Hello,

We hire out warehouse equipment, and customers now want driverless trucks by the month. Please design us a driverless low-lift pallet stacker that can move in any direction. We would take 150 a year. Hire units get knocked about and move to a new site every few weeks.

It must carry 1,000 kg, centred 600 mm along the forks and up to 100 mm off to one side, and its forks must rise 120 mm. The pallets are 1,200 x 1,000 mm to ISO 6780, open underneath and entered along their 1,200 mm length. They give 100 mm of entry height through two openings, each from 95 to 355 mm off the centre line. Goods stand up to 1.8 m, pallet included, and the truck must still find its way behind them.

The tightest lane is 2.1 m wide. There it must travel sideways with a pallet, at 0.2 m/s or more. Elsewhere we need 0.9 m/s loaded, and stops within 15 mm. Floors are concrete, with short ramps of 3% when loaded and 5% when empty. Doors are 2.5 m high. The truck should be no wider than the pallet, and our tail lifts limit it to 700 kg.

It should work 10 hours on a charge, then recharge by itself in under two hours at our 24 V, 100 A docks. Sites are indoors, dry and dusty, at 5 to 40 °C. It must meet ISO 3691-4.

Our depots have a hoist and ordinary tools, and a worn drive tyre should be changed within an hour.

We are aiming for a factory cost below €16,000 each, with no more than €30,000 spent on tooling altogether.

Regards,
Fleet purchasing

**Design reasoning**

**What the wheels must carry**

The load's centre lies 750 mm behind the cabinet's datum, the front face of its rear plate. With a drive wheel 225 mm ahead of that datum and leg wheels 1,040 mm behind it, the wheelbase is 1,265 mm. The legs then take 9.81 x 975 / 1,265 = 7.6 kN of the payload and the drive wheel 2.2 kN.

The empty truck's 5.9 kN is estimated to put 3.5 kN on the drive wheel, 0.6 kN on each leg and 0.6 kN on each castor. With the load 100 mm off centre, the drive wheel on the centre line can't resist the tilt, so the worse leg carries 7.6 / 2 + 9.81 x 100 / 430 + 0.6 = 6.7 kN.

**Sideways in a 2.1 m lane**

Truck and pallet together are 1,844 mm long. Turning on the spot sweeps a circle of about 2,010 mm, which is no practical fit in the lane, so the truck has to crab.

| Layout | Result at the brief's limits |
|---|---|
| Fixed rollers in the legs | The truck turns about the roller line. Its front corner swings at a 1,530 mm radius, and it cannot crab. |
| Driven wheels in the legs | An 80 mm square, 1 kW motor does not fit a leg 48 mm deep. |
| One driven, steered wheel and a free, steered twin wheel in each leg | It crabs with one traction motor. Chosen. |

One traction motor also serves the cost target. The price is that a single wheel pushes from one end. Sideways torque is therefore held to 50 N m, or 500 N at the tyre, and to 30 N m with less than 100 kg on the forks, when the legs have little grip. Two sprung castors steady the cabinet's corners.

**A steered wheel under a 100 mm pallet**

The heights are stacked from the floor:

- The fork top is at 90 mm and its roof is 8 mm thick, so its underside is at 82 mm.
- The leg's lid ends at 79 mm and the twin rollers at 74 mm.
- Each leg runs from 25 to 73 mm.

Two 74 x 40 mm rollers turn opposite ways when steered, so they scrub little. The worse pair carries about 340 kg a roller against a rating of 350 kg, which is a thin margin.

The leg is a welded box of two 20 mm bars, an 8 mm floor and a 6 mm roof, with a second moment of about 897,000 mm⁴. At the gusset's toe, 6,700 N x 915 mm x 25 mm / 897,000 gives 171 MPa in S355, about half its yield. Fatigue at the toe's weld has still to be worked out.

**Lifting on fixed legs**

| Lift | Result |
|---|---|
| Pallet-truck linkage that pushes the wheels down | A steered module would have to travel 120 mm inside a fork 65 mm deep. |
| Electric screw | It needs its own holding brake and overload limit. |
| One direct hydraulic cylinder | Valves hold the load and limit it. Chosen. |

Payload and an estimated 114 kg of carriage make 10.9 kN. On a 40 mm bore that is 87 bar. The pump's 2.4 l/min gives 32 mm/s.

Four rollers in two steel channels take the tipping moment. Their axes are 385 mm apart, so 9,810 x 678 / 385 makes 17.3 kN, or 8.6 kN a roller. The carriage's own weight and an off-centre load bring this to about 13 kN, against 55 kN static. Bronze pads through the roller stubs guide the carriage sideways.

Each fork is a folded and welded channel with two 12 mm heel plates that run through the carriage plate. The worse fork sees about 114 MPa at that plate, where the welds' fatigue life isn't shown yet either.

**What each axis needs and has**

Rolling resistance is taken as 2% and tyre friction as 0.5. Scrub acts at a quarter of the tyre's width.

| Axis | Needs | Has |
|---|---|---|
| Traction, 1,600 kg | 314 N level; 785 N on 3% | 750 N rated, 1,900 N peak |
| Drive steering | 0.5 x 5,750 N x 17.5 mm = 50 N m | 105 N m |
| Leg steering | 0.5 x 6,700 N x 10 mm = 34 N m | 42 N m |
| Lift | 10.9 kN before friction | 12.5 kN rated, 13.2 kN at relief |

The traction motor stands upright. A 10:1 hypoid stage and a 56:38:20 gear train make 28:1, so 3,000 rpm on a 200 mm wheel gives 1.12 m/s. The spring brake's 6 N m becomes 1,680 N at the tyre. At peak torque the 20-tooth pinion carries 3.4 kN, about 240 MPa at the tooth root, so the gears are case-hardened.

The wheel is centred under its steering bearing, which is rated at 135 kN static. The leg bearings are rated at 28 kN. Steering works over ±95°. The drive unit, whose cables turn with it, also has hard stops at ±100°.

**Seeing over the goods, and cables that twist**

The raised forks hold a pallet 110 mm off the floor, so 1.8 m goods reach 1,910 mm. A welded arch lifts the navigation lidar's window to 2,172 mm and keeps the truck at 2,226 mm. A sensing bumper and three stop buttons serve personal safety, but from 0.9 m/s the loaded truck takes 1,600 x 0.9² / (2 x 1,680) = 0.39 m to stand, so the bumper alone can't protect people; the two low scanners find obstacles, but can't be relied on to detect people.

The traction motor's cables hang from clips about 300 mm above it, close to the steering axis. At full lock they twist 95 / 0.3 = 317° a metre, and torsion cable allows 360°. Leg cables run inside the legs. Photocell leads run in tubes inside the forks.

**Making 150 a year with little tooling**

| Pieces | Material | Process and what it asks |
|---|---|---|
| Chassis, legs, forks, carriage | S355; S235 for the skirt, hoop and some small pieces | Laser or flame cut, folded, welded; bearing seats milled after welding |
| Pins, axles, ring gear | 42CrMo4 | Turned; then milled, ground or hobbed as each needs |
| Traction gears, pinions | 16MnCr5 | Hobbed, case-hardened, ground |
| Gear case | Aluminium 6061-T6 | Milled from plate, open on one side |
| Side panels, deck | DC01 sheet | Laser cut, folded, powder-coated |
| Front cover | ABS | Vacuum formed; needs draft and one pull direction |
| Slide pads | Phosphor bronze | Turned |

The tooling limit rules out an injection mould for a cover 1.3 m high. Only small pieces, such as the handle cups, are moulded.

Gearmotors, bearings, cylinder, power pack, castors, tyres, battery, scanners and drivers are bought. A lithium iron phosphate battery accepts the 100 A charge and weighs 42 kg.

**Building it and changing a tyre**

1. Weld the chassis and legs, then mill the bearing seats.
2. Fit the leg wheels, drive unit and castors.
3. Pin the cylinder's foot, lower the carriage into its channels, pin the rod and set the pads.
4. Fit the power pack, battery and prewired electrical plate.
5. Close the cabinet, then add the arch and front cover.

For a tyre change the truck hangs from two crane lugs. Before anyone reaches under it, it is let down onto four stands that leave the drive wheel free, and the slings stay hooked on. The empty truck's centre of gravity lies about 55 mm behind the datum, so stands under the cabinet alone would let it tip back. Two stands have heads 80 mm wide with a 16 mm pin, which enters a blind hole under each front corner of the base plate, 355 mm ahead of the datum; they take about 1.7 kN each. The other two have flat heads 120 mm wide, which fit between the lowered fork's sides and bear on the legs at a paint mark 600 mm behind the datum, with about 1.3 kN each. Every depot gets one set. The cheek beside the wheel unbolts from below, so the drive unit stays in. The gearmotor is less handy: the drive unit must come out. One shim comes out at each castor for each 2 mm of tyre wear.

**Check against the brief**

| Target | Verdict |
|---|---|
| 1,000 kg, 100 mm off centre | Missed: met only at rest on a level floor, with the worse leg's rollers at 340 of 350 kg; hard braking with the forks leading can take them past that. Rollers of the same size but a higher rating are needed, worked out for braking in every direction; a harder tyre may cost grip. With friction, the lift's pressure is estimated at 99 bar, and the pump is stopped at 100; to be tested, with a larger bore if friction takes more |
| 120 mm lift | Met, 120 mm between stops; the pallet itself rises 110 mm |
| Pallet entry | Met: 90 mm high, forks from 125 to 305 mm off centre |
| Sight over 1.8 m goods | Met, by 262 mm; two posts shade narrow sectors to the rear |
| 2.1 m lane | Met, 1,844 mm long with pallet |
| 0.2 m/s sideways | Set to 0.3 m/s; to be tested, above all empty, when the legs have little grip |
| 0.9 m/s loaded | Met on the level, up to 1.12 m/s by gearing |
| 3% loaded | Met for short ramps only; it exceeds rated torque |
| 5% empty | Met: 412 N needed; 17 mm under the cross plate where the crest takes 13 mm |
| 2.5 m doors, pallet width | Met, 2,226 and 909 mm |
| 700 kg | Met, 600 kg; to be weighed |
| Stops within 15 mm | To be tested |
| 10 h | To be tested: 3,600 Wh / 330 W = 10.9 h, which leaves only 8% in the battery after 10 h. Once age has cost it more than that it falls short, so a larger one must be considered |
| Recharge under 2 h at 24 V, 100 A | Not yet shown: 150 Ah / 100 A = 1.5 h at full current; the taper, charging at 5 °C and the docks' voltage have to be checked |
| Dust, 5 to 40 °C | To be tested; most bearings are sealed and nothing has a fan, but the back panel's vents are open, so filters and the heat at 40 °C need working out |
| ISO 3691-4 | Missed: fork-first, only the fork-tip photocells look ahead and they are no personnel detectors, and the two low scanners have no safety rating; the rest to be tested, above all sideways travel. Scanners certified to detect people must cover every direction of travel, with and without a pallet; where they can see past it has to be worked out, and they will weigh on the €16,000 |
| Tyre within an hour | To be tested |
| Knocks, a new site every few weeks | Not shown: the cover and arch need impact tests, and setting up at a new site has to be timed |
| €16,000 and €30,000 | Not costed, quotes are needed; one traction motor, cut plate and the formed cover serve them |

Other points stay open. Only one wheel drives and brakes, and the steering has no brake. Sideways, the spring brake alone puts up to 1,680 N on that wheel, against 500 N when driving loaded and 300 N empty. It acts about 0.28 m ahead of the empty truck's centre of gravity, and these 470 N m overcome the legs' grip of 0.5 x 600 N x 0.43 m = 129 N m, so the truck slews. A brake weak enough for that grip, about 460 N, could not hold the loaded truck on 3%, which takes 471 N. An emergency stop therefore keeps the steering powered for 2 s and, sideways, first slows the truck on the motor with 400 N, whose 112 N m the legs' grip can hold; then the brake drops. From 0.3 m/s the loaded truck needs 1,600 x 0.3² / (2 x 400) = 0.18 m and 1.2 s to stand, against 0.04 m on the brake. That is far more than the 36 mm deep bumper can yield, so the certified scanners must cover this distance too. When the power fails the brake drops at once and the truck slews; how far has to be tested. Holding brakes on the steering motors may be called for, but add no grip, so a two-stage brake or a reserve supply for the motor stop must be worked out. The forks, 610 mm over their outsides, do not enter the 800 mm side of a Euro pallet.

The model that follows doesn't yet have the stronger rollers, the certified scanners or a controlled sideways stop for when the power fails; these, the welds' fatigue life and the emergency-stop tests hold up its release.

design.py (build123d, millimetres) builds the pieces and their assembly, and ends with product, the parts list, where each made piece names the folder of its shop programs. Its other words: bodies: what moves as one, the first standing still; joins: how the copies of a body hold; joints: a tree, each at 0 in the pose drawn; stops: copies that meet at the end of a range; couples: gears, screws, belts and cables; rolls: how it runs on the floor; cables: drawn only; order: each copy with the way it comes from, and how far; show: about six seconds of the product at work; along: threaded on before the wire is fixed; carries: the load of its use; yearly: how many are made in a year; spec: the ratings, loads, sizes and flows of such a product; drives: what moves each axis; tools: tool points with their payload. Part 1 of 5:

FILE: design.py
"""Omnidirectional autonomous pallet stacker: 1,000 kg, 120 mm lift. +x is the orange end; x = 0 is the front of the bulkhead."""
import math
from functools import cache

from build123d import *


LENGTH, WIDTH, HEIGHT, STROKE, PAYLOAD = 1780, 909, 2226, 120, 1000

# Cabinet
HALF, CROWN, CROWN_R, CORNER_R = 415, 444, 1750, 50
CORNER_FLAT = 6  # a flat between the two rolled radii
BASE_Z, BASE_T, SHELF_Z, SHELF_T, SKIRT_TOP, SKIRT_T, APRON_HALF = 32, 50, 175, 12, 235, 5, 222
BASE_TOP, SHELF_TOP = BASE_Z + BASE_T, SHELF_Z + SHELF_T
RECESS_Y, RECESS_KNEE, RECESS_CORNER, RECESS_END = 370, 330, (383, 317), (422, 226)
BULKHEAD_T, DECK_Z, DECK_T, SIDE_T, SIDE_FRONT, SIDE_SLIT_X = 15, 1540, 3, 2, 353, 251
SIDE_TOP = DECK_Z - DECK_T
WINDOW_HALF, WINDOW_Z = 340, (850, 1470)
PANEL_X, PANEL_TILT, PANEL_HALF, PANEL_DROP, PANEL_R, CAP_X = 341, 18.5, 363, 267, 650, 271
COVER_T, COVER_RIM, COVER_BLEND, COVER_DRAFT, SEAM = 4, 5, 10, 3, 1
HANDLE_Y, HANDLE_Z, HANDLE_W, HANDLE_H = 296, 923, 30, 122
RAIL_T, RAIL_Z, RAIL_END = 3, (430, HANDLE_Z), 403
LID, LID_T, LID_PITCH, LID_AT = 120, 12, 102, (160, 1340)
SIDE_STOP_AT, SOUNDER_AT, SOUNDER = (166, 1245), (163, 1142), 82
ISOLATOR_AT, CONTACTS_AT, CHARGE_AT, CHARGE_PITCH, CHARGE_NOSE, FLAP_HINGE = (166, 900), (166, 480), (262, 1070), 66, 20, (36, 22)
CRANE_Y, CRANE_AT, CRANE_T = 320, (-52, 785), 15
STAND_AT, STAND_HOLE = (355, 300), (17, 20)  # two stands' pins; the other two stands bear on the legs at x = -600, at a paint mark that isn't drawn
SCREEN_S, SCREEN, BEZEL, SCREEN_CUT, SCREEN_PITCH = 99, (214, 136), (250, 172), (222, 146), (236, 158)
BUTTON_Y, BUTTON_S, STOP_Y, PORT_S, BUTTON_HOLE = 200, (51, 113, 173), 244, 221, 22.3
STRIP_Z, STRIP_H, STRIP_BACK, STRIP_Y = 193, 12, 309, 326
BAND_T, BAND_Z, BAND_H, BUMPER_BACK, BUMPER_Z, BUMPER_H, BAND_SCREW_Z = 3, 24, 52, 195, 26, 28, 64
BUMPER_OUT = WIDTH / 2 - HALF
SCANNER_AT, SCANNER_SET, SCANNER_T, SCANNER_SCREW_Z, GLAND_Z = (393, 402), 67, 3, 128, 150
DECK_SCREW_X, DECK_SCREW_Y, DECK_BRACKET_Y = (57, 157, 250), 402, (-385, 170, 385)
SIDE_SCREW_Y, SIDE_SCREW_Z = 384, (300, 590, 840, 1160, 1480)

# Arch and sensor head
ARCH_X, ARCH_DEEP, ARCH_WIDE, ARCH_T, ARCH_HALF, ARCH_KNEE, ARCH_TOP, ARCH_LEAN, ARCH_R = 111, 80, 50, 3, 237, 1803, 2000, 22.5, 80
FOOT_X, FOOT_HALF, FOOT_T = (92, 236), 272, 6
FOOT_TOP = DECK_Z + FOOT_T
FOOT_SCREWS = [(x, s * y) for s in (-1, 1) for x, y in ((104, 160), (224, 160), (205, 256))]
BEACON_AT, PUCK_AT, WHIP_AT, ROD_AT, RADIO_AT = (182, 102), (145, 0), (116, -252), (142, 1575), (30, -128)
BOX_X, BOX_Z, BOX_H, BOX_HALF, BOX_TOP_HALF, BOX_FOOT, BOX_FOOT_END, BOX_T = (66, 242), 2006, 161, 82, 75, 96, 218, 2
BOX_SCREWS = [(x, s * 91) for s in (-1, 1) for x in (90, 180)]
LIDAR_X, LIDAR_PITCH, LIDAR_COLLAR, POST_X, POST_Y, ROOF_X, ROOF_HALF, ROOF_T = 175, 80, 7, 78, 33, (64, 226), 55, 3
POST_BAR_T = 5
HANGER_X, HANGER_Z, HANGER_HALF, HANGER_WINDOW, HANGER_T, TONGUE_HALF, TONGUE_X, TONGUE_DIP, SPOT_X = 256, 1925, 76, 43, 5, 22, 320, 26, 298
ARCH_PORT, PORT_D, ARCH_HOLES = (43, ARCH_TOP - ARCH_WIDE / 2), 20, [(-52, 1990), (-40, 1990)]

# Forks, carriage and legs; the forks are spaced for the open-bottom 1,200 x 1,000 pallet of ISO 6780
FORK_TIP = CROWN + BUMPER_OUT - LENGTH
FORK_Y, FORK_W, FORK_TOP, FORK_BOTTOM, FORK_T, HEEL, NOSE_L, NOSE_W, NOSE_Z, RAMP_L, EYE_X = 215, 180, 90, 25, 8, -150, 99, 90, 54, 193, -1250
FORK_ROOF, FORK_INSIDE = FORK_TOP - FORK_T, FORK_W / 2 - FORK_T
HEEL_T, HEEL_L, HEEL_TAPER, SHANK_X, SHANK_KNEE, SHANK_NECK, SHANK_TOP, TAB_W = 12, 380, 100, -55, 80, (-102, 155), 225, 14
CONDUIT_D, CONDUIT_WALL, CONDUIT_R, CONDUIT_X, CONDUIT_JOG, CONDUIT_LANE = 6, 1, 18, (-1150, -690, -126), 30, 35
PLATE_T, PLATE_HALF, PLATE_SHOULDER, PLATE_TOP = 20, 359, 256, 312
HOOP_W, HOOP_T, HOOP_FOOT, HOOP_TOP, HOOP_R = 30, 15, 93, 538, 60
CROSS_HALF, CROSS_T, GUARD_TOP = 420, 15, 91  # 17 over the floor: the crest of a 5% grade needs 13
CROSS_LAP, CROSS_GAP = (40, 360), 200
LEG_HALF, LEG_BAR, LEG_TOP, LEG_SKIN, LEG_FLOOR, SKID_T, LEG_X = 65, 20, 73, 6, 8, 4, -1040
LEG_INSIDE = LEG_HALF - LEG_BAR
CHANNEL_W, CHANNEL_H, CHANNEL_WALL, CHANNEL_TOP, GUSSET_TOP = 88, 40, 12.7, 670, 300
CHANNEL_Y = FORK_Y + LEG_HALF - CHANNEL_H
ROLLER_D, ROLLER_X, ROLLER_Z, CHEEK_TOP = 62, -BULKHEAD_T - CHANNEL_W / 2, (150, 535), 575
RAM_X, RAM_PIN_Z, RAM_L, LUG_T, LUG_GAP, PIN_D = -72, 70, 330, 12, 27, 20
PIN_KEEPER, PIN_KEEPER_T, PIN_KEEPER_PITCH, PIN_SLOT_DEEP = (50, 20), 5, 30, 4
CHEEK_PLAY, PAD_THREAD, PAD_PLAY = 6, 16, 0.3
CHEEK_Y = CHANNEL_Y - CHEEK_PLAY - PLATE_T
STOP_AT, STOP_PITCH, STOP_T = (200, CHEEK_TOP + STROKE), 36, 25
PALLET_EYE_Y, PALLET_EYE_Z, JUNCTION_AT, WIRE_AT, YOKE_CLIP = 90, 125, (-100, 235), (-110, 690), (-60, 435)
YOKE_TOP, WIRE_THREAD, WIRE_STUD_H = 52, 4, 12

# Drive unit
DRIVE_X, WHEEL_R, WHEEL_W, RIM_D, AXLE_D, JOURNAL_D, CHEEK_GAP, CASE_T, CASE_R, CASE_FLOOR = 225, 100, 70, 150, 32, 25, 40, 70, 73, 20
CHEEK_R, CHEEK_HEAD, CHEEK_HALF, CHEEK_FLOAT, GASKET_T, GASKET_GAP, CASE_COVER_T, RETAINER_T, RETAINER_PCD = 45, 25, 88, 1, 1, 0.8, 10, 4, 66
DROP_M, DROP_TEETH, DROP_W, KEYED_W, IDLER_LIP = 2, (56, 38, 20), 22, 34, (38, 2)
IDLER_UP = DROP_M * (DROP_TEETH[0] + DROP_TEETH[1]) / 2
PINION_UP = IDLER_UP + DROP_M * (DROP_TEETH[1] + DROP_TEETH[2]) / 2
RING_Z, RING_FLOOR, RING_M, RING_TEETH, RING_W, STEER_TEETH = 305, 20, 3, 90, 24, 18
SLEW_D, SLEW_OD, SLEW_B, SLEW_INNER_PCD, SLEW_OUTER_PCD, SLEW_N, SPACER_T, SPOT_FACE = 115, 240, 28, 139, 217, 12, 5, (170, 1)
SLEW_Z = RING_Z + RING_FLOOR
MOUNT_Z, MOUNT_T, MOUNT_HALF, WEB_T = SLEW_Z + SLEW_B + SPACER_T - SPOT_FACE[1], 20, 362, 12
MOUNT_TOP, STEER_Y, STEER_PCD, STEER_PILOT = MOUNT_Z + MOUNT_T, RING_M * (RING_TEETH + STEER_TEETH) / 2, 100, 70
STEER_LIMIT, STEER_STOP, FINGER_ANGLE, FINGER, FINGER_R, BLOCK, BLOCK_H = 95, 100, 300, (12, 45), 152, 20, 48
CASE_BOLT_X, CASE_BOLT_Y, CHEEK_DOWEL_X, DOWEL_D, REDUCER_PITCH, REDUCER_PILOT = 58, (50, 92), 78, 8, 60, 50
COVER_DOWELS = [(125, s * 62) for s in (-1, 1)]
CASE_SCREWS = [(-67, 0), *[(x, s * y) for s in (-1, 1) for x, y in ((0, 67), (85, 66), (165, 64))]]
CASTOR_AT, CASTOR_PLATE, CASTOR_PITCH, CASTOR_R, CASTOR_TRAIL, SHIM_T, SHIMS = (140, 262), (110, 135), (80, 105), 50, 36, 2, 2
CASTOR_Z = SHELF_Z - SHIMS * SHIM_T
BATTERY_AT, BATTERY, BATTERY_PITCH, EAR_T, CLEAT_T, PACK_AT = (191, -220), (280, 270, 370), (306, 230), 5, 20, (290, 690)
RUNNER_X, RUNNER_W, RUNNER_T, RUNNER_SCREW_X, RUNNER_SINK = (30, 362), 30, 5, (80, 290), 5
BATTERY_Z = MOUNT_TOP + RUNNER_T

# Leg wheel module
TWIN_R, TWIN_W, TWIN_Y, TWIN_AXLE, TWIN_SET_Y, FRAME_Z, FRAME_TOP, RACE_D, RACE_OD, RACE_B, RACE_NIP = 37, 40, 24, 15, 52, 26, 55, 120, 136, 8, 0.2
SEAT_T, SEAT_HALF, SEAT_NOSE, SEAT_R, SEAT_TAIL, BAR_START, BAY_END, KEEPER_T, KEEPER_PCD = 35, 73, 78, 50, 170, 76, 330, 5, 146
SEAT_Z = LEG_TOP - SEAT_T
RACE_Z = SEAT_Z - RACE_NIP
LEG_LID_T, LEG_LID_ROOM, LEG_LID_SCREWS, FELT = 6, 3, [(x, s * y) for x, y in ((-62, 46), (58, 58), (315, 55)) for s in (-1, 1)], (114, 125, 1.5)
LEG_M, LEG_TEETH, LEG_PINION_TEETH, LEG_GEAR_Z, LEG_GEAR_W, LEG_GEAR_PITCH = 2, 66, 24, 65, 10, (98, 32)
LEG_MOTOR_Z, LEG_MOTOR_DROP, LEG_FLANGE, LEG_FLANGE_X, LEG_MOTOR_PITCH = 60, 10, (50, 74), 6, (32, 60)
LEG_PINION_X = LEG_M * (LEG_TEETH + LEG_PINION_TEETH) / 2

# Electrical plate: y, z, width, height and depth of each unit, and its number of sockets
GEAR_PLATE_T, GEAR_PLATE_HALF, GEAR_PLATE_Z, POWER_Z, LOGIC_Z, TOP_ROW_Z = 6, 365, (830, 1490), 950, 1165, 1360
SCREWED = {"Main fuse": [(-300, POWER_Z)], "Contactor": [(250, POWER_Z)], "Logic fuse": [(318, POWER_Z + 50)], "Precharge": [(290, LOGIC_Z - 20)], "Bus block": [(-215, POWER_Z)], "Traction driver": [(-30, POWER_Z)], "Steering driver": [(y, POWER_Z) for y in (-130, 70, 150)],
           "Safety controller": [(-190, LOGIC_Z)], "Network switch": [(-70, LOGIC_Z)], "Converter": [(30, LOGIC_Z)], "Terminal row": [(170, LOGIC_Z)], "Computer": [(-200, TOP_ROW_Z)]}
UNITS = {"Main fuse": (44, 110, 45, 1, 2), "Contactor": (70, 110, 80, 2, 3), "Logic fuse": (30, 70, 45, 1, 2), "Precharge": (30, 66, 60, 1, 3), "Bus block": (60, 170, 45, 2, 5), "Traction driver": (84, 170, 110, 2, 4),
         "Steering driver": (44, 140, 90, 1, 6), "Computer": (200, 130, 60, 3, 2), "Safety controller": (130, 100, 100, 6, 3), "Network switch": (50, 110, 90, 2, 3),
         "Converter": (60, 120, 100, 1, 3), "Terminal row": (130, 60, 50, 5, 2)}
BOARD_AT, BOARD, BOARD_PITCH, BOARD_T, STANDOFF_H = (150, TOP_ROW_Z), (140, 90), (130, 80), 1.6, 8
BOARD_PLUGS = [(-45, -35), (-20, -35), *[(18 * k - 45, 35) for k in range(6)]]  # supply, RS-485, six outputs
PLATE_SCREWS = [(s * 353, z) for s in (-1, 1) for z in (880, 1160, 1440)]
BACK_SCREWS = [(s * 353, z) for s in (-1, 1) for z in (860, 1060, 1260, 1460)]
RISER_X, RISER_Y, RISER_Z, FRONT_RISER, HOSE_X, HOSE_AT, LOOP_AT, PACK_PITCH = 30, 192, 110, (372, 215), 60, (110, 270), (-5, 780), 82
BULKHEAD_WAYS, WAY_D = [(-RISER_Y, RISER_Z), (RISER_Y, RISER_Z), HOSE_AT, LOOP_AT], 32
RISERS = [(RISER_X, -RISER_Y), (RISER_X, RISER_Y)]
CASTOR_PLATE_WAYS, DRIVE_PLATE_WAYS = RISERS + [(FRONT_RISER[0], -FRONT_RISER[1]), FRONT_RISER], RISERS + [(HOSE_X, HOSE_AT[0])]
LEG_WAY = (-70, FORK_Y - RISER_Y)
ARM_Y, ARM_Z, ARM_T, ARM_L, LOOP_CLIP_X, LOOP_TURN_X = -41, 780, 6, 250, 85, 150
ARM_RISE, ARM_KNEE_X = 40, (145, 195)  # the arm's tip holds the traction motor's two cables high over the steering axis
CLIPS = {6: (11.5, 17.5, 4, 275), 16: (14.5, 20.5, 7, 294)}  # P-clips: from the cable to the screw and to the end, the liner's run and arc
CLIP_W, CLIP_T, CLIP_LINER = 12, 0.8, 1.5

BACKLASH, LEAD_IN = 0.15, 0.5
PITCH = {3: 0.5, 4: 0.7, 5: 0.8, 6: 1, 8: 1.25, 10: 1.5, 12: 1, 16: 2}  # M12 is the fine thread of sensors and connectors
CLEAR = {3: 3.4, 4: 4.5, 5: 5.5, 6: 6.6, 8: 9, 10: 11}
CLINCH = {4: (5.4, 7.9, 2), 5: (6.4, 8.7, 2), 6: (8.75, 11, 4)}
UP, DOWN, AHEAD, BACK, LEFT, RIGHT = (0, 0, 1), (0, 0, -1), (1, 0, 0), (-1, 0, 0), (0, 1, 0), (0, -1, 0)
ON, UNDER = (Align.CENTER, Align.CENTER, Align.MIN), (Align.CENTER, Align.CENTER, Align.MAX)
SIDES = (-1, 1)


def sin(a):
    return math.sin(math.radians(a))


def cos(a):
    return math.cos(math.radians(a))


def tan(a):
    return sin(a) / cos(a)


def aim(at, way, x=None):
    """A place whose z points along way."""
    return Plane(at, x_dir=x, z_dir=way).location


def across(x):
    """For a plate that stands across the truck: its x, y, z are the truck's y, z, x."""
    return aim((x, 0, 0), AHEAD, LEFT)


def along(y):
    """For a plate that stands along the truck: its x, y are the truck's x, z, and it grows toward -y."""
    return aim((0, y, 0), RIGHT, AHEAD)


def grid(dx, dy, x=0, y=0):
    return [(x + i * dx / 2, y + j * dy / 2) for i in SIDES for j in SIDES]


def circle(pcd, n, start=0):
    return [(pcd / 2 * cos(start + 360 * k / n), pcd / 2 * sin(start + 360 * k / n)) for k in range(n)]


def level(points, z):
    return [(x, y, z) for x, y in points]


def outline(*corners):
    """A face through corners (x, y), or (x, y, radius) where the corner is round."""
    points, runs = [Vector(c[0], c[1]) for c in corners], []
    for k, (p, c) in enumerate(zip(points, corners)):
        a, b = (points[k - 1] - p).normalized(), (points[(k + 1) % len(points)] - p).normalized()
        r, half = c[2] if len(c) > 2 else 0, a.get_angle(b) / 2
        runs.append((p + a * r / tan(half), p + (a + b).normalized() * (r / sin(half) - r), p + b * r / tan(half)) if r else (p,))
    edges = []
    for before, run in zip(runs[-1:] + runs, runs):
        edges += [Edge.make_line(before[-1], run[0])] if (before[-1] - run[0]).length > 1e-6 else []
        edges += [Edge.make_three_point_arc(*run)] if len(run) > 1 else []
    face = Face(Wire(edges))
    return face if face.normal_at().Z > 0 else -face


def mirrored(*corners):
    """An outline that is symmetric about x = 0, from its right half."""
    return outline(*corners, *[(-c[0], *c[1:]) for c in corners[::-1]])


def lengthwise(*corners):
    """An outline that is symmetric about y = 0, from its left half."""
    return outline(*corners, *[(c[0], -c[1], *c[2:]) for c in corners[::-1]])


def folded(t, *corners):
    """The section of a folded sheet: one face runs through corners (x, y, inside radius), the metal lies to the left."""
    points = [Vector(c[0], c[1]) for c in corners]
    ways = [(b - a).normalized() for a, b in zip(points, points[1:])]
    near, far = [], []
    for p, c, a, b in zip(points, corners, ways[:1] + ways, ways + ways[-1:]):
        q = p + Vector(-a.Y - b.Y, a.X + b.X) * t / (1 + a.dot(b))
        r, left = c[2] if len(c) > 2 else 0, a.cross(b).Z > 0
        near.append((p.X, p.Y, r and r + t * left))
        far.append((q.X, q.Y, r and r + t * (not left)))
    return outline(*near, *far[::-1])


CROWN_ANGLE = math.degrees(math.asin((HALF - CORNER_R) / math.hypot(CROWN_R - CORNER_R, CORNER_FLAT)) - math.atan2(CORNER_FLAT, CROWN_R - CORNER_R))


def on_crown(angle, out=0):
    return Vector(CROWN - CROWN_R + (CROWN_R + out) * cos(angle), (CROWN_R + out) * sin(angle))


def plan(out, back, draft=0):
    """The cabinet's plan, grown by out: a crowned front, round corners, and sides that run to x = back."""
    a = on_crown(CROWN_ANGLE, out)
    b = a + Vector(-sin(CROWN_ANGLE), cos(CROWN_ANGLE)) * CORNER_FLAT
    centre = b - Vector(cos(CROWN_ANGLE), sin(CROWN_ANGLE)) * (CORNER_R + out)
    m, c = (centre + Vector(cos(t), sin(t)) * (CORNER_R + out) for t in (50, 90 - draft))
    d = Vector(back, c.Y + (c.X - back) * tan(draft))
    A, B, M, C, D = (Vector(p.X, -p.Y) for p in (a, b, m, c, d))
    line, arc = Edge.make_line, Edge.make_three_point_arc
    return Face(Wire([arc(A, on_crown(0, out), a), line(a, b), arc(b, m, c), line(c, d), line(d, D), line(D, C), arc(C, M, B), line(B, A)]))


def toothed(m, z):
    """The face of a 20 degree involute spur gear as a hob leaves it, with a tooth on +x."""
    r, tip, root, nose = m * z / 2, m * z / 2 + m, m * z / 2 - 1.25 * m, 0.38 * m
    half, deep = math.pi * m / 4 - BACKLASH / 2, 1.25 * m - nose
    corner = half + deep * tan(20) + nose / cos(20)

    def rolled(u, v, roll):  # a point of the hob, seen from the gear
        return Vector(r + v, u + roll).rotate(Axis.Z, -math.degrees(roll / r))

    def flank(v):
        return rolled(half - v * tan(20), v, v / tan(20) + v * tan(20) - half)

    def foot(a):
        return rolled(corner - nose * sin(a), -deep - nose * cos(a), -deep * tan(a) - corner)

    top = (math.sqrt(tip ** 2 - (r * cos(20)) ** 2) - r * sin(20)) * sin(20)
    low = -deep - nose * sin(20)
    side = [foot(a) for a in (0, 25, 45, 60)] + [flank(low + (top - low) * k / 4) for k in range(1, 5)]
    other = [Vector(p.X, -p.Y) for p in side]
    tooth = [Edge.make_spline(other), Edge.make_three_point_arc(other[-1], (tip, 0), side[-1]), Edge.make_spline(side[::-1]),
             Edge.make_three_point_arc(side[0], (root * cos(180 / z), root * sin(180 / z)), other[0].rotate(Axis.Z, 360 / z))]
    return Face(Wire([e.rotate(Axis.Z, 360 * k / z) for k in range(z) for e in tooth]))


def turned(*profile):
    """Revolves (diameter, z) corners about z."""
    revolve(Plane.XZ * outline(*[(c[0] / 2, *c[1:]) for c in profile]), Axis.Z)


def holes(places, d, depth, sunk=0, lead=0):
    """Holes along -z of each place; sunk is the size of the countersunk screw, lead a chamfer at the mouth."""
    with Locations(*places):
        Cylinder(d / 2, depth, align=UNDER, mode=Mode.SUBTRACT)
        if sunk:
            Cone(d / 2, 1.12 * sunk, 1.12 * sunk - d / 2, align=UNDER, mode=Mode.SUBTRACT)
        if lead:
            Cone(d / 2, d / 2 + lead, lead, align=UNDER, mode=Mode.SUBTRACT)


def block(x, y, z, mode=Mode.ADD):
    """A box between the limits x, y and z."""
    with Locations((sum(x) / 2, sum(y) / 2, sum(z) / 2)):
        Box(abs(x[1] - x[0]), abs(y[1] - y[0]), abs(z[1] - z[0]), mode=mode)


def rounded(w, h, r, at=(0, 0)):
    return outline(*[(at[0] + i * w / 2, at[1] + j * h / 2, r) for i, j in ((-1, -1), (1, -1), (1, 1), (-1, 1))])


def pad(w, h, r, z, at=(0, 0), mode=Mode.ADD):
    """A prism with round corners between the limits z."""
    extrude(Pos(0, 0, z[0]) * rounded(w, h, r, at), z[1] - z[0], mode=mode)


def boss(place, d, h):
    with Locations(place):
        Cylinder(d / 2, h, align=ON)


def hex_socket(af, top, depth):
    with BuildSketch(Plane.XY.offset(top)) as socket:
        RegularPolygon(af / 2, 6, major_radius=False)
    extrude(socket.sketch, -depth, mode=Mode.SUBTRACT)


def keyway(bore, w, depth, z):
    """A hub's keyway to DIN 6885, on +x."""
    block((0, bore / 2 + depth), (-w / 2, w / 2), z, Mode.SUBTRACT)


def key_seat(shaft, w, length, z, depth, height, mode):
    """A round-ended key, or its seat, on +x of a shaft along z."""
    with BuildSketch(Plane((shaft / 2 - depth, 0, z), x_dir=UP, z_dir=AHEAD)) as seat:
        SlotOverall(length, w)
    extrude(seat.sketch, height, mode=mode)


# Places that several pieces share
PANEL = aim((PANEL_X, 0, DECK_Z), (cos(PANEL_TILT), 0, sin(PANEL_TILT)), LEFT)  # the control panel's face; -y runs down it
BUTTONS = [(s * BUTTON_Y, -v) for s in SIDES for v in BUTTON_S] + [(STOP_Y, -BUTTON_S[1])]
BAND_SCREWS = [aim((x, s * HALF, BAND_SCREW_Z), (0, s, 0)) for s in SIDES for x in (220, 234)] + [
    aim(on_crown(a + d) + (0, 0, BAND_SCREW_Z), (cos(a + d), sin(a + d), 0)) for a in (-8.5, 0, 8.5) for d in (-0.25, 0.25)]
CAMERA = aim((TONGUE_X, 0, HANGER_Z), (sin(TONGUE_DIP), 0, cos(TONGUE_DIP)), (cos(TONGUE_DIP), 0, -sin(TONGUE_DIP))) * Pos(42, 0)
CAMERA_SCREWS = [(0, s * 12) for s in SIDES]


def scanner_place(s):
    """On the recess wall's diagonal facet, behind the scanner; x points out of the corner."""
    set_back = (sum(SCANNER_AT) - RECESS_KNEE - RECESS_Y) / 2
    return Pos(SCANNER_AT[0] - set_back, s * (SCANNER_AT[1] - set_back)) * Rot(0, 0, s * 45)


def scanner_screws(s):
    return [scanner_place(s) * aim((0, i * 12, SCANNER_SCREW_Z), AHEAD) for i in SIDES]


def gland_place(s):
    a, b = Vector(RECESS_CORNER[0], s * RECESS_CORNER[1], GLAND_Z), Vector(RECESS_END[0], s * RECESS_END[1], GLAND_Z)
    return aim(a + (b - a) * 0.35, (abs(b.Y - a.Y), s * (b.X - a.X), 0))


def flank(s, at):
    """On the outer face of a side panel, y up."""
    return aim((at[0], s * HALF, at[1]), (0, s, 0), (-s, 0, 0))


def unit_screws(name):
    return [(y, z + s * (UNITS[name][1] / 2 + 8)) for y, z in SCREWED[name] for s in SIDES]


def sockets(name):
    """The sockets on an electrical unit's face, column by column from the bottom."""
    w, h, deep, columns, rows = UNITS[name]
    return [((i + 0.5) * w / columns - w / 2, (j + 0.5) * h / rows - h / 2, deep) for i in range(columns) for j in range(rows)]


LUG_X = (RAM_X - LUG_GAP / 2 - LUG_T, RAM_X + LUG_GAP / 2)
PIN_KEEPER_AT = (0, PIN_SLOT_DEEP - (PIN_D + PIN_KEEPER[1]) / 2)
PIN_KEEPER_SCREWS = [(s * PIN_KEEPER_PITCH / 2, PIN_KEEPER_AT[1]) for s in SIDES]
CLIP_PLACES = [(16, aim((DRIVE_X, ARM_Y + ARM_T, ARM_Z + ARM_RISE), LEFT, AHEAD)), (6, aim((DRIVE_X, ARM_Y, ARM_Z + ARM_RISE), RIGHT, BACK)), (6, aim((LOOP_CLIP_X, ARM_Y + ARM_T, ARM_Z), LEFT, DOWN)),
               (6, aim((LUG_X[0], *YOKE_CLIP), BACK, LEFT))]
BATTERY_SCREWS = grid(*BATTERY_PITCH, *BATTERY_AT)[2:]  # the front ears
RUNNER_SCREWS = [(x, y) for _, y in BATTERY_SCREWS for x in RUNNER_SCREW_X]
BUMPER_LEAD = aim(on_crown(3) + (0, 0, BUMPER_Z + BUMPER_H * 2 / 3), (cos(3), sin(3), 0))


# ---------------------------------------------------------------- Chassis

def make_base_plate():
    with BuildPart() as part:
        extrude(plan(0, -BULKHEAD_T), BASE_T)
        well = [(42, 360, 60), (240, 360, 60), (375, 130, 80)]  # room for the drive unit and castors
        extrude(outline(*well, *[(x, -y, r) for x, y, r in well[::-1]]), BASE_T, mode=Mode.SUBTRACT)
        holes([Pos(0, 0, -BASE_Z) * p for p in BAND_SCREWS], 5, 14)
        holes([Pos(0, 0, -BASE_Z) * BUMPER_LEAD], 9, 80)
        holes([aim((STAND_AT[0], s * STAND_AT[1], 0), DOWN) for s in SIDES], *STAND_HOLE)  # from below, for the stands' pins
    return part.part


def make_cross_plate():
    """It laps under the base plate; the legs and the fork heels stand in its two gaps."""
    with BuildPart() as part:
        inner, outer, (lap, lap_half) = FORK_Y - CROSS_GAP / 2, FORK_Y + CROSS_GAP / 2, CROSS_LAP
        extrude(lengthwise((HEEL, inner, 2), (-BULKHEAD_T, inner, 3), (-BULKHEAD_T, outer, 3), (HEEL, outer, 2), (HEEL, CROSS_HALF, 2), (0, CROSS_HALF, 2), (0, lap_half, 3), (lap, lap_half, 2)), CROSS_T)
    return part.part


def make_guard():
    with BuildPart() as part:
        w, h = CROSS_HALF - PLATE_HALF - 2, GUARD_TOP - BASE_Z
        extrude(outline((-w / 2, 0), (w / 2, 0), (w / 2, h, 2), (-w / 2, h, 2)), PLATE_T)
    return part.part


def make_leg_bar():
    with BuildPart() as part:
        tip = LEG_X + BAR_START
        extrude(outline((tip, FORK_BOTTOM, 6), (-BULKHEAD_T, FORK_BOTTOM), (-BULKHEAD_T, LEG_TOP), (tip, LEG_TOP)), LEG_BAR)
        holes([aim((LEG_X + LEG_LID_SCREWS[-1][0], LEG_TOP, LEG_BAR / 2), LEFT)], 4, 14)
    return part.part


def make_leg_roof():
    with BuildPart() as part:
        block((LEG_X + BAY_END - 20, -BULKHEAD_T), (-LEG_INSIDE, LEG_INSIDE), (0, LEG_SKIN))
        holes([(*LEG_WAY, LEG_SKIN)], WAY_D, LEG_SKIN)
    return part.part


def make_leg_floor():
    """The leg's tension flange, unbroken to the root."""
    with BuildPart() as part:
        block((LEG_X + BAY_END, -BULKHEAD_T), (-LEG_INSIDE, LEG_INSIDE), (0, LEG_FLOOR))
    return part.part


def make_leg_skid():
    """It shuts the steering motor's bay from below."""
    with BuildPart() as part:
        block((LEG_X + BAR_START, LEG_X + BAY_END), (-LEG_INSIDE, LEG_INSIDE), (0, SKID_T))
    return part.part


def make_leg_gusset():
    with BuildPart() as part:
        toe = HEEL + PLATE_T + 5
        extrude(outline((-BULKHEAD_T, LEG_TOP), (-BULKHEAD_T, GUSSET_TOP), (-45, GUSSET_TOP, 10), (toe + 35, LEG_TOP + 25, 40), (toe, LEG_TOP + 6), (toe, LEG_TOP)), LEG_BAR)
    return part.part


def make_bulkhead():
    with BuildPart() as part:
        extrude(mirrored((RECESS_Y, BASE_TOP), (RECESS_Y, SHELF_Z, 3), (HALF, SHELF_Z), (HALF, SIDE_TOP)), BULKHEAD_T)
        pad(2 * WINDOW_HALF, WINDOW_Z[1] - WINDOW_Z[0], 30, (0, BULKHEAD_T), (0, sum(WINDOW_Z) / 2), Mode.SUBTRACT)
        face = BULKHEAD_T
        holes(level(BULKHEAD_WAYS, face), WAY_D, face)  # cable and hose ways
        holes([(*WIRE_AT, face)], 18, face)  # for the height encoder's plug
        holes(level([(s * SIDE_SCREW_Y, z) for s in SIDES for z in SIDE_SCREW_Z] + PLATE_SCREWS, face), 6, face)
        holes(level(BACK_SCREWS + [(WIRE_AT[0] + s * 38, WIRE_AT[1]) for s in SIDES], face), 5, face)
        holes(level([(s * STOP_AT[0] + i * STOP_PITCH / 2, STOP_AT[1] + 30) for s in SIDES for i in SIDES], face), 10, face)
        holes(level([(PACK_AT[0] + s * PACK_PITCH / 2, PACK_AT[1]) for s in SIDES], face), CLEAR[10], face)
        holes([aim((y + i * 14, SIDE_TOP, face / 2), LEFT) for y in DECK_BRACKET_Y for i in SIDES], 5, 16)
    return part.part


def make_recess_wall(s=1):
    with BuildPart() as part:
        section = folded(SKIRT_T, RECESS_END, (*RECESS_CORNER, 6), (RECESS_KNEE, RECESS_Y, 6), (0, RECESS_Y))
        extrude(section if s > 0 else section.mirror(Plane.XZ), SHELF_Z - BASE_TOP, dir=UP)
        holes([Pos(0, 0, -BASE_TOP) * p for p in scanner_screws(s)], 5, SKIRT_T)
        holes([Pos(0, 0, -BASE_TOP) * gland_place(s)], 12, SKIRT_T)
    return part.part


def make_right_recess_wall():
    return make_recess_wall(-1)


def make_castor_plate():
    with BuildPart() as part:
        extrude(plan(-SKIRT_T, 0), SHELF_T)
        holes([(DRIVE_X, 0, SHELF_T)], 2 * FINGER_R + 8, SHELF_T)
        for s in SIDES:
            holes(level(grid(*CASTOR_PITCH, CASTOR_AT[0], s * CASTOR_AT[1]), SHELF_T), 10, SHELF_T)
        holes(level(CASTOR_PLATE_WAYS, SHELF_T), WAY_D, SHELF_T)
    return part.part


def make_skirt():
    with BuildPart() as part:
        extrude(plan(0, 0), SKIRT_TOP - BASE_TOP)
        extrude(plan(-SKIRT_T, 0), SKIRT_TOP - BASE_TOP, mode=Mode.SUBTRACT)
        for s in SIDES:  # scanner recesses and light-strip slots
            edge = s * math.degrees(math.asin(APRON_HALF / CROWN_R))
            extrude(outline(*[tuple(p)[:2] for p in (on_crown(edge, 20), on_crown(edge, -40))], (0, s * APRON_HALF), (0, s * 2 * HALF), (2 * CROWN, s * 2 * HALF)), SHELF_Z - BASE_TOP, mode=Mode.SUBTRACT)
            extrude(Pos(0, 0, STRIP_Z - BASE_TOP) * strip_sector(s), STRIP_H, mode=Mode.SUBTRACT)
    return part.part


def strip_sector(s, less=0):
    edge = s * math.degrees(math.asin((STRIP_Y + less) / CROWN_R))
    return outline(*[tuple(p)[:2] for p in (on_crown(edge, 20), on_crown(edge, -40))], (STRIP_BACK + less, s * STRIP_Y), (STRIP_BACK + less, s * (HALF + 20)), (CROWN, s * (HALF + 20)))


def make_web():
    with BuildPart() as part:
        block((0, RECESS_KNEE), (0, MOUNT_Z - SHELF_TOP), (0, WEB_T))
        pad(200, 80, 30, (0, WEB_T), (RECESS_KNEE / 2, (MOUNT_Z - SHELF_TOP) / 2), Mode.SUBTRACT)
    return part.part


def drive_plate_blank():
    with BuildPart() as part:
        rim = [(0, MOUNT_HALF + 8), (365, MOUNT_HALF + 8, 10)]
        extrude(outline(*rim, *[(c[0], -c[1], *c[2:]) for c in rim[::-1]]), MOUNT_T)
        pad(210, 170, 30, (0, MOUNT_T), BATTERY_AT, Mode.SUBTRACT)
        pad(210, 80, 30, (0, MOUNT_T), (BATTERY_AT[0], 280), Mode.SUBTRACT)
        with Locations((DRIVE_X, 0, MOUNT_T)):
            holes([(0, 0, 0)], SLEW_D, MOUNT_T)
            holes([(0, STEER_Y, 0)], STEER_PILOT, MOUNT_T, lead=LEAD_IN)
            holes(level(circle(SLEW_INNER_PCD, SLEW_N), 0), CLEAR[8], MOUNT_T)
            holes([(x, y + STEER_Y, 0) for x, y in circle(STEER_PCD, 4, 45)], 6, MOUNT_T)
        holes(level(BATTERY_SCREWS, MOUNT_T), 8, MOUNT_T)
        holes(level(RUNNER_SCREWS, MOUNT_T), 4, 12)
        holes(level(DRIVE_PLATE_WAYS, MOUNT_T), WAY_D, MOUNT_T)
    return part.part


def make_drive_plate():
    with BuildPart() as part:
        add(drive_plate_blank())
        holes([aim((DRIVE_X, 0, 0), DOWN)], *SPOT_FACE)  # the bearing's seat, faced after welding
    return part.part


def make_battery_cleat():
    """The battery's rear ears slide under two of these."""
    with BuildPart() as part:
        back = BATTERY_AT[0] - BATTERY_PITCH[0] / 2 - 15
        tip, gap = BATTERY_AT[0] - BATTERY[0] / 2 - 3, RUNNER_T + EAR_T + 0.8
        extrude(outline((0, 0), (back, 0), (back, gap, 2), (tip - 8, gap), (tip, gap + 4), (tip, gap + 20, 4), (0, gap + 20)), CLEAT_T)
    return part.part


def make_battery_runner():
    with BuildPart() as part:
        pad(RUNNER_X[1] - RUNNER_X[0], RUNNER_W, 4, (0, RUNNER_T), (sum(RUNNER_X) / 2, 0))
        holes([(x, 0, RUNNER_T) for x in RUNNER_SCREW_X], CLEAR[4], RUNNER_T, sunk=RUNNER_SINK)
        holes([(BATTERY_SCREWS[0][0], 0, RUNNER_T)], CLEAR[8], RUNNER_T)
    return part.part


def make_steering_stop():
    with BuildPart() as part:
        Box(BLOCK, BLOCK, BLOCK_H, align=ON)
    return part.part


def make_castor_shim():
    """It slides out with the screws slack: one comes out for each 2 mm that the drive tyre wears."""
    with BuildPart() as part:
        pad(*CASTOR_PLATE, 4, (0, SHIM_T))
        with BuildSketch():
            with Locations(*[(CASTOR_PITCH[0] / 2, s * CASTOR_PITCH[1] / 2) for s in SIDES]):
                SlotCenterToCenter(2 * CASTOR_PITCH[0], CLEAR[10])
        extrude(amount=SHIM_T, mode=Mode.SUBTRACT)
    return part.part


def make_crane_lug():
    """The truck hangs level from two of these, and is let down onto stands for work from below."""
    with BuildPart() as part:
        x, z = CRANE_AT
        extrude(outline((-BULKHEAD_T, z - 60), (-BULKHEAD_T, z + 33), (x - 33, z + 33, 30), (x - 33, z - 20, 20)), CRANE_T)
        holes([(x, z, CRANE_T)], 26, CRANE_T)
    return part.part


def make_cable_arm():
    with BuildPart() as part:
        under, over = ARM_KNEE_X
        extrude(outline((0, -24), (under, -24, 8), (ARM_L, ARM_RISE - 8, 8), (ARM_L, ARM_RISE + 12, 8), (over, ARM_RISE + 12, 8), (over, 24, 8), (0, 24)), ARM_T)
        holes(level([(DRIVE_X + CLIPS[16][0], ARM_RISE), (DRIVE_X - CLIPS[6][0], ARM_RISE), (LOOP_CLIP_X, -CLIPS[6][0])], ARM_T), 5, ARM_T)
    return part.part


def make_guide_channel():
    with BuildPart() as part:
        block((-CHANNEL_W / 2, CHANNEL_W / 2), (0, CHANNEL_H), (0, CHANNEL_TOP - LEG_TOP))
        block((CHANNEL_WALL - CHANNEL_W / 2, CHANNEL_W / 2 - CHANNEL_WALL), (CHANNEL_WALL, CHANNEL_H), (0, CHANNEL_TOP - LEG_TOP), Mode.SUBTRACT)
    return part.part


def make_cylinder_lug():
    with BuildPart() as part:
        extrude(mirrored((45, BASE_Z - RAM_PIN_Z), (20, 22, 16)), LUG_T)
        holes([(0, 0, LUG_T)], PIN_D + 0.2, LUG_T)
        holes(level(PIN_KEEPER_SCREWS, LUG_T), 6, LUG_T)
    return part.part


def make_lift_stop():
    with BuildPart() as part:
        pad(72, 60, 3, (0, STOP_T))
        holes([(s * STOP_PITCH / 2, 0, STOP_T) for s in SIDES], CLEAR[10], STOP_T)
    return part.part


def make_bumper_band():
    with BuildPart() as part:
        extrude(plan(BAND_T, BUMPER_BACK), BAND_H)
        extrude(plan(0, BUMPER_BACK), BAND_H, mode=Mode.SUBTRACT)
        holes([Pos(0, 0, -BAND_Z) * p * Pos(0, 0, 2 * BAND_T) for p in BAND_SCREWS + [BUMPER_LEAD]], CLEAR[5], 3 * BAND_T)
    return part.part


def make_scanner_bracket():
    with BuildPart() as part:
        extrude(Plane.XZ * folded(SCANNER_T, (SCANNER_SET + 27, SHELF_Z, 0), (0, SHELF_Z, 3), (0, BASE_TOP + 2)), 50, both=True)
        for s in SIDES:
            extrude(Pos(0, 0, SHELF_Z - 10) * outline((20, s * 50), (SCANNER_SET - 20, s * 27), (110, s * 27), (110, s * 50)), 20, mode=Mode.SUBTRACT)
        holes([aim((SCANNER_T, s * 12, SCANNER_SCREW_Z), AHEAD) for s in SIDES], CLEAR[5], SCANNER_T)
        holes([(SCANNER_SET + 17, s * 17, SHELF_Z) for s in SIDES], CLEAR[4], SCANNER_T)
    return part.part


# ---------------------------------------------------------------- Forks and carriage

def make_fork_top():
    with BuildPart() as part:
        half = [(HEEL, FORK_W / 2), (FORK_TIP + NOSE_L, FORK_W / 2, 20), (FORK_TIP, NOSE_W / 2, 8)]
        extrude(outline(*half, *[(c[0], -c[1], *c[2:]) for c in half[::-1]]), FORK_T)
        holes([(EYE_X, s * 10, FORK_T) for s in SIDES], CLEAR[4], FORK_T, sunk=4)
    return part.part


def make_fork_side(s=1):
    with BuildPart() as part:
        splay = (FORK_W - NOSE_W) / 2 / NOSE_L
        section = folded(FORK_T, (HEEL, FORK_W / 2), (FORK_TIP + NOSE_L, FORK_W / 2, 18), (FORK_TIP + 5, NOSE_W / 2 + 5 * splay))
        extrude(Pos(0, 0, FORK_BOTTOM) * (section if s > 0 else section.mirror(Plane.XZ)), FORK_ROOF - FORK_BOTTOM, dir=UP)
        knee, rise = FORK_TIP + NOSE_L, (NOSE_Z - FORK_BOTTOM) / RAMP_L
        z = FORK_BOTTOM + rise * (RAMP_L - NOSE_L - 12)
        extrude(Plane.XZ * outline((FORK_TIP + RAMP_L, FORK_BOTTOM), (knee + 12, z), (FORK_TIP - 9, z), (FORK_TIP - 9, FORK_BOTTOM)), FORK_W, both=True, mode=Mode.SUBTRACT)
        nose = Plane((knee, s * FORK_W / 2, 0), x_dir=(1, s * splay, 0), z_dir=(splay * s, -1, 0))
        extrude(nose * outline((-12, z), (-112, NOSE_Z), (-112, z)), 20, both=True, mode=Mode.SUBTRACT)
        holes([aim((-376, s * FORK_W / 2, 52), (0, s, 0))], CLEAR[5], FORK_T)
    return part.part


def make_right_fork_side():
    return make_fork_side(-1)


def make_fork_heel():
    """One lies inside each side of a fork, runs through the carriage plate and rises behind it, leaving room to draw the lower roller off."""
    with BuildPart() as part:
        tip, face = HEEL - HEEL_L, HEEL + PLATE_T
        extrude(outline((tip, FORK_ROOF), (tip, FORK_ROOF - 20, 5), (tip + HEEL_TAPER, FORK_BOTTOM, 50), (SHANK_X, FORK_BOTTOM, 30), (SHANK_X, SHANK_KNEE, 30),
                        (*SHANK_NECK, 60), (face + 20, SHANK_TOP, 5), (face, SHANK_TOP), (face, FORK_ROOF)), HEEL_T)
    return part.part


CONDUIT_CORNER, CONDUIT_Z = FORK_INSIDE - CONDUIT_D / 2, FORK_ROOF - CONDUIT_D / 2
CONDUIT = [(CONDUIT_X[0], CONDUIT_CORNER), (CONDUIT_X[1], CONDUIT_CORNER), (CONDUIT_X[1] + (CONDUIT_CORNER - CONDUIT_LANE) / tan(CONDUIT_JOG), CONDUIT_LANE), (CONDUIT_X[2], CONDUIT_LANE)]


def make_lead_conduit():
    """For the photocell's lead: in the fork's corner beside the leg's lid, then over the leg."""
    with BuildPart() as part:
        with BuildLine() as path:
            FilletPolyline(*CONDUIT, radius=CONDUIT_R)
        with BuildSketch(Plane((*CONDUIT[0], 0), z_dir=AHEAD)):
            Circle(CONDUIT_D / 2)
            Circle(CONDUIT_D / 2 - CONDUIT_WALL, mode=Mode.SUBTRACT)
        sweep(path=path.line)
    return part.part


def make_carriage_plate():
    with BuildPart() as part:
        inner, outer = FORK_Y - FORK_INSIDE, FORK_Y + FORK_INSIDE
        gate = [(inner - TAB_W, BASE_Z), (inner - TAB_W, FORK_BOTTOM), (inner, FORK_BOTTOM), (inner, FORK_ROOF), (outer, FORK_ROOF), (outer, FORK_BOTTOM), (outer + TAB_W, FORK_BOTTOM), (outer + TAB_W, BASE_Z)]
        extrude(mirrored(*gate, (PLATE_HALF, BASE_Z), (PLATE_HALF, PLATE_SHOULDER), (319, PLATE_SHOULDER, 3), (292, PLATE_TOP, 3)), PLATE_T)
        holes([(s * PALLET_EYE_Y, PALLET_EYE_Z, PLATE_T) for s in SIDES], 12, PLATE_T)
        holes([(JUNCTION_AT[0], JUNCTION_AT[1] + s * 38, PLATE_T) for s in SIDES], 5, PLATE_T)
    return part.part


def make_hoop():
    with BuildPart() as part:
        y, top = PLATE_HALF + HOOP_T, HOOP_TOP - HOOP_FOOT
        extrude(folded(HOOP_T, (y, 0), (y, top, HOOP_R), (-y, top, HOOP_R), (-y, 0)), HOOP_W)
    return part.part


def make_carriage_cheek():
    with BuildPart() as part:
        back, front, foot = HEEL + PLATE_T, -BULKHEAD_T - 5, FORK_ROOF
        extrude(outline((back, foot), (front, foot, 10), (front, CHEEK_TOP), (back + 14, CHEEK_TOP, 10), (back, PLATE_TOP + 40, 30)), PLATE_T)
        holes([(ROLLER_X, z, PLATE_T) for z in ROLLER_Z], 25, PLATE_T)
    return part.part


def make_yoke_plate():
    with BuildPart() as part:
        extrude(mirrored((CHEEK_Y, -28), (CHEEK_Y, YOKE_TOP)), LUG_T)
        holes([(0, 0, LUG_T)], PIN_D + 0.2, LUG_T)
        holes(level(PIN_KEEPER_SCREWS, LUG_T), 6, LUG_T)
        holes([(YOKE_CLIP[0] + CLIPS[6][0], YOKE_CLIP[1] - RAM_PIN_Z - RAM_L, LUG_T)], 5, LUG_T)
        holes([aim((WIRE_AT[0], YOKE_TOP, LUG_T / 2), LEFT)], WIRE_THREAD, 12)  # for the stud of the height encoder's wire
    return part.part


STUB = [(23, -PLATE_T), (24.95, 1 - PLATE_T), (24.95, 0), (36, 0), (36, 3), (24.98, 3), (24.98, 31), (24, 31.5)]
STUB_GROOVE, STUB_BORE, STUB_TAP = (23.9, 28, 29.3), PAD_THREAD - PITCH[PAD_THREAD], 28


def circlip_groove(d, z0, z1):
    revolve(Plane.XZ * outline((d / 2, z0), (d, z0), (d, z1), (d / 2, z1)), Axis.Z, mode=Mode.SUBTRACT)


def make_roller_stub():
    with BuildPart() as part:
        turned((0, STUB[0][1]), *STUB, (0, STUB[-1][1]))
        circlip_groove(*STUB_GROOVE)
        holes([aim((0, 0, STUB[0][1]), DOWN)], STUB_BORE, STUB[-1][1] - STUB[0][1])
        holes([aim((0, 0, STUB[0][1]), DOWN)], PAD_THREAD, STUB_TAP)
    return part.part


PIN_ENDS = (-15, 2 * LUG_T + LUG_GAP + 6)  # it stands well through the far plate, however the two were welded
PIN = [(PIN_D - 2, PIN_ENDS[0]), (PIN_D - 0.05, PIN_ENDS[0] + 1), (PIN_D - 0.05, PIN_ENDS[1] - 1), (PIN_D - 2, PIN_ENDS[1])]
PIN_SLOT, PIN_FLAT = (-PIN_KEEPER_T - 0.1, 0.1), PIN_D / 2 - PIN_SLOT_DEEP - 0.05


def make_cylinder_pin():
    with BuildPart() as part:
        turned((0, PIN[0][1]), *PIN, (0, PIN[-1][1]))
        block((-PIN_D, PIN_D), (-PIN_D, -PIN_FLAT), PIN_SLOT, Mode.SUBTRACT)
    return part.part


def make_pin_keeper():
    """It lies in the pin's slot, which keeps the pin from walking out and from turning."""
    with BuildPart() as part:
        pad(*PIN_KEEPER, 2, (-PIN_KEEPER_T, 0), PIN_KEEPER_AT)
        holes(level(PIN_KEEPER_SCREWS, 0), CLEAR[6], PIN_KEEPER_T)
    return part.part

PAD_FACE, PAD_NOSE, PAD_SPAN, PAD_TAIL, PAD_FLATS = CHEEK_PLAY + CHANNEL_H - CHANNEL_WALL - PAD_PLAY, 13.5, (-31, -2), (12, 7), 10
PAD = [(PAD_TAIL[0], PAD_SPAN[0] - PAD_TAIL[1]), (PAD_TAIL[0], PAD_SPAN[0] - 1), (PAD_THREAD, PAD_SPAN[0] + 1), (PAD_THREAD, PAD_SPAN[1] - 1), (PAD_NOSE, PAD_SPAN[1]), (PAD_NOSE, PAD_FACE - 0.5), (PAD_NOSE - 1, PAD_FACE)]


def make_slide_pad():
    """Screwed through a roller stub onto the channel's greased web; it is set and changed from between the cheeks."""
    with BuildPart() as part:
        turned((0, PAD[0][1]), *PAD, (0, PAD_FACE))
        for s in SIDES:
            block((-PAD_THREAD, PAD_THREAD), (s * PAD_FLATS / 2, s * PAD_THREAD), (PAD[0][1], PAD[1][1]), Mode.SUBTRACT)
    return part.part


# ---------------------------------------------------------------- Drive unit

CASE_TOP = RING_Z - WHEEL_R
CHEEK_BOLTS, CHEEK_DOWELS = ([(s * x, -CHEEK_GAP - CASE_FLOOR / 2) for s in SIDES] for x in (CASE_BOLT_X, CHEEK_DOWEL_X))
CASE_BOLTS, CASE_DOWELS = ([(s * CASE_BOLT_X, y) for y in row for s in SIDES] for row in (CASE_BOLT_Y, [sum(CASE_BOLT_Y) / 2]))
DOWEL_TIGHT, DOWEL_SLIP = DOWEL_D - 0.02, DOWEL_D + 0.02
BEARING_OD, BEARING_B, BEARING_LIP, IDLER_PIN_D, IDLER_OD, IDLER_B = 52, 15, 45, 20, 42, 12
IDLER_W = 2 * IDLER_B + IDLER_LIP[1]
BEARING_SEAT, IDLER_BORE = BEARING_OD - 0.02, IDLER_OD - 0.02  # press fits, each against a shoulder
CHEEK_SEAT, PIN_SEAT = (BEARING_OD + 0.02, BEARING_B + CHEEK_FLOAT), (IDLER_PIN_D + 0.03, 8)  # sliding fits: the cheek's bearing floats, and the cover slips over the idler pin
RETAINER_SCREWS = circle(RETAINER_PCD, 4, 45)
CHEEK_CLAMPS = [(65, -28), (65, 28), (160, 0)]  # holes by which the cheek is screwed down for boring
MOTOR_ROOM_HALF, MOTOR_ROOM_H, MOTOR_ROOM_R, CASE_RELIEF = 36, 16, 12, 1  # the cheek is notched and the case relieved beside the traction motor
CASE_COVER_TOP = CASE_TOP - 1  # the cover stands clear of the ring gear


def case_outline(top=CASE_TOP):
    """Round about the axle, square under the ring gear; x is up."""
    return outline((-CASE_R, -CASE_R, CASE_R), (top, -CASE_R), (top, CASE_R), (-CASE_R, CASE_R, CASE_R))


def motor_room():
    """Room for the traction motor's flank, open to the top."""
    return lengthwise(*[(CASE_TOP + s * MOTOR_ROOM_H, MOTOR_ROOM_HALF, MOTOR_ROOM_R) for s in SIDES])


def gear_room():
    return outline((-61, -61, 61), (61, -61, 61), (CASE_TOP - 12, -42, 12), (CASE_TOP - 12, 42, 12), (61, 61, 61), (-61, 61, 61))


def make_gear_case():
    with BuildPart() as part:
        extrude(case_outline(), CASE_T)
        extrude(Pos(0, 0, CASE_FLOOR) * gear_room(), CASE_T, mode=Mode.SUBTRACT)
        extrude(motor_room(), CASE_RELIEF, mode=Mode.SUBTRACT)
        with Locations((0, 0, CASE_FLOOR)):
            holes([(0, 0, 0)], BEARING_SEAT, BEARING_B, lead=LEAD_IN)
            holes([(0, 0, 0)], BEARING_LIP, CASE_FLOOR)
            holes(level(RETAINER_SCREWS, 0), 4, CASE_FLOOR)
            holes([(IDLER_UP, 0, 0)], IDLER_PIN_D, CASE_FLOOR, lead=LEAD_IN)
            holes(level(grid(REDUCER_PITCH, REDUCER_PITCH, PINION_UP), 0), CLEAR[6], CASE_FLOOR)
            holes(level(grid(REDUCER_PITCH, REDUCER_PITCH, PINION_UP), 0), 11, 7)
        holes([aim((PINION_UP, 0, 0), DOWN)], REDUCER_PILOT, CASE_FLOOR, lead=LEAD_IN)
        holes(level(CASE_SCREWS, CASE_T), 5, 15)
        holes(level(COVER_DOWELS, CASE_T), 4.98, 16)
        holes([aim((CASE_TOP, x, y - CHEEK_GAP), AHEAD) for x, y in CASE_BOLTS], 10, 30)
        holes([aim((CASE_TOP, x, y - CHEEK_GAP), AHEAD) for x, y in CASE_DOWELS], DOWEL_TIGHT, 16)
    return part.part


def make_bearing_retainer():
    """It holds the gear case's bearing, which takes the wheel's side force both ways."""
    with BuildPart() as part:
        boss((0, 0, 0), RETAINER_PCD + 16, RETAINER_T)
        holes([(0, 0, RETAINER_T)], BEARING_LIP, RETAINER_T)
        holes(level(RETAINER_SCREWS, RETAINER_T), CLEAR[4], RETAINER_T, sunk=4)
    return part.part


def make_case_gasket():
    with BuildPart() as part:
        extrude(case_outline(), GASKET_T)
        extrude(gear_room(), GASKET_T, mode=Mode.SUBTRACT)
        holes(level(CASE_SCREWS + COVER_DOWELS, GASKET_T), CLEAR[5], GASKET_T)
    return part.part


def make_case_cover():
    """It carries the far end of the idler pin."""
    with BuildPart() as part:
        extrude(case_outline(CASE_COVER_TOP), CASE_COVER_T)
        holes(level(CASE_SCREWS, CASE_COVER_T), CLEAR[5], CASE_COVER_T)
        holes(level(COVER_DOWELS, CASE_COVER_T), 5.02, CASE_COVER_T)
        holes([aim((IDLER_UP, 0, 0), DOWN)], *PIN_SEAT, lead=LEAD_IN)
    return part.part


def cheek_outline(top=CASE_TOP):
    neck = CASE_TOP - CHEEK_HEAD
    return lengthwise((-CHEEK_R, CHEEK_R, CHEEK_R), (neck, CHEEK_R, 4), (neck, CHEEK_HALF), (top, CHEEK_HALF), (top, MOTOR_ROOM_HALF), (CASE_TOP - MOTOR_ROOM_H, MOTOR_ROOM_HALF, MOTOR_ROOM_R))


def make_wheel_cheek():
    """Dowelled and bolted on from below, so that the wheel is changed with the drive unit in the truck."""
    with BuildPart() as part:
        extrude(cheek_outline(), CASE_FLOOR)
        holes([(0, 0, CASE_FLOOR)], *CHEEK_SEAT, lead=LEAD_IN)
        holes([(0, 0, CASE_FLOOR)], BEARING_LIP, CASE_FLOOR)
        holes(level(CHEEK_CLAMPS, CASE_FLOOR), CLEAR[6], CASE_FLOOR)
        holes([aim((CASE_TOP, x, CASE_FLOOR / 2), AHEAD) for x, _ in CHEEK_BOLTS], CLEAR[10], CHEEK_HEAD)
        holes([aim((CASE_TOP, x, CASE_FLOOR / 2), AHEAD) for x, _ in CHEEK_DOWELS], DOWEL_SLIP, CHEEK_HEAD)
    return part.part


SHOULDER = CHEEK_GAP + CASE_FLOOR - BEARING_B
GEAR_LIFT = RETAINER_T + 1
GEAR_Y = CHEEK_GAP + CASE_FLOOR + GEAR_LIFT
HUB_END, SEAT_D = -WHEEL_W / 2, AXLE_D - 0.04
AXLE = [(JOURNAL_D - 2, 0.5 - SHOULDER - BEARING_B), (JOURNAL_D, 1.5 - SHOULDER - BEARING_B), (JOURNAL_D, HUB_END + 0.5), (SEAT_D - 2, HUB_END + 0.5), (SEAT_D, HUB_END + 1.5), (SEAT_D, WHEEL_W / 2),
        (38, WHEEL_W / 2), (38, CHEEK_GAP), (AXLE_D, CHEEK_GAP), (AXLE_D, SHOULDER), (JOURNAL_D, SHOULDER), (JOURNAL_D, GEAR_Y + KEYED_W - 1.5), (JOURNAL_D - 2, GEAR_Y + KEYED_W - 0.5)]
AXLE_KEYS = [(AXLE_D, 10, 50, 0, 5), (JOURNAL_D, 8, 32, GEAR_Y + KEYED_W / 2 - 1.5, 4)]  # shaft, width, length, middle, depth
AXLE_TAP = 24


def make_drive_axle():
    with BuildPart() as part:
        turned((0, AXLE[0][1]), *AXLE, (0, AXLE[-1][1]))
        for seat in AXLE_KEYS:
            key_seat(*seat, 10, Mode.SUBTRACT)
        holes([aim((0, 0, AXLE[0][1]), DOWN), (0, 0, AXLE[-1][1])], 10, AXLE_TAP)
    return part.part
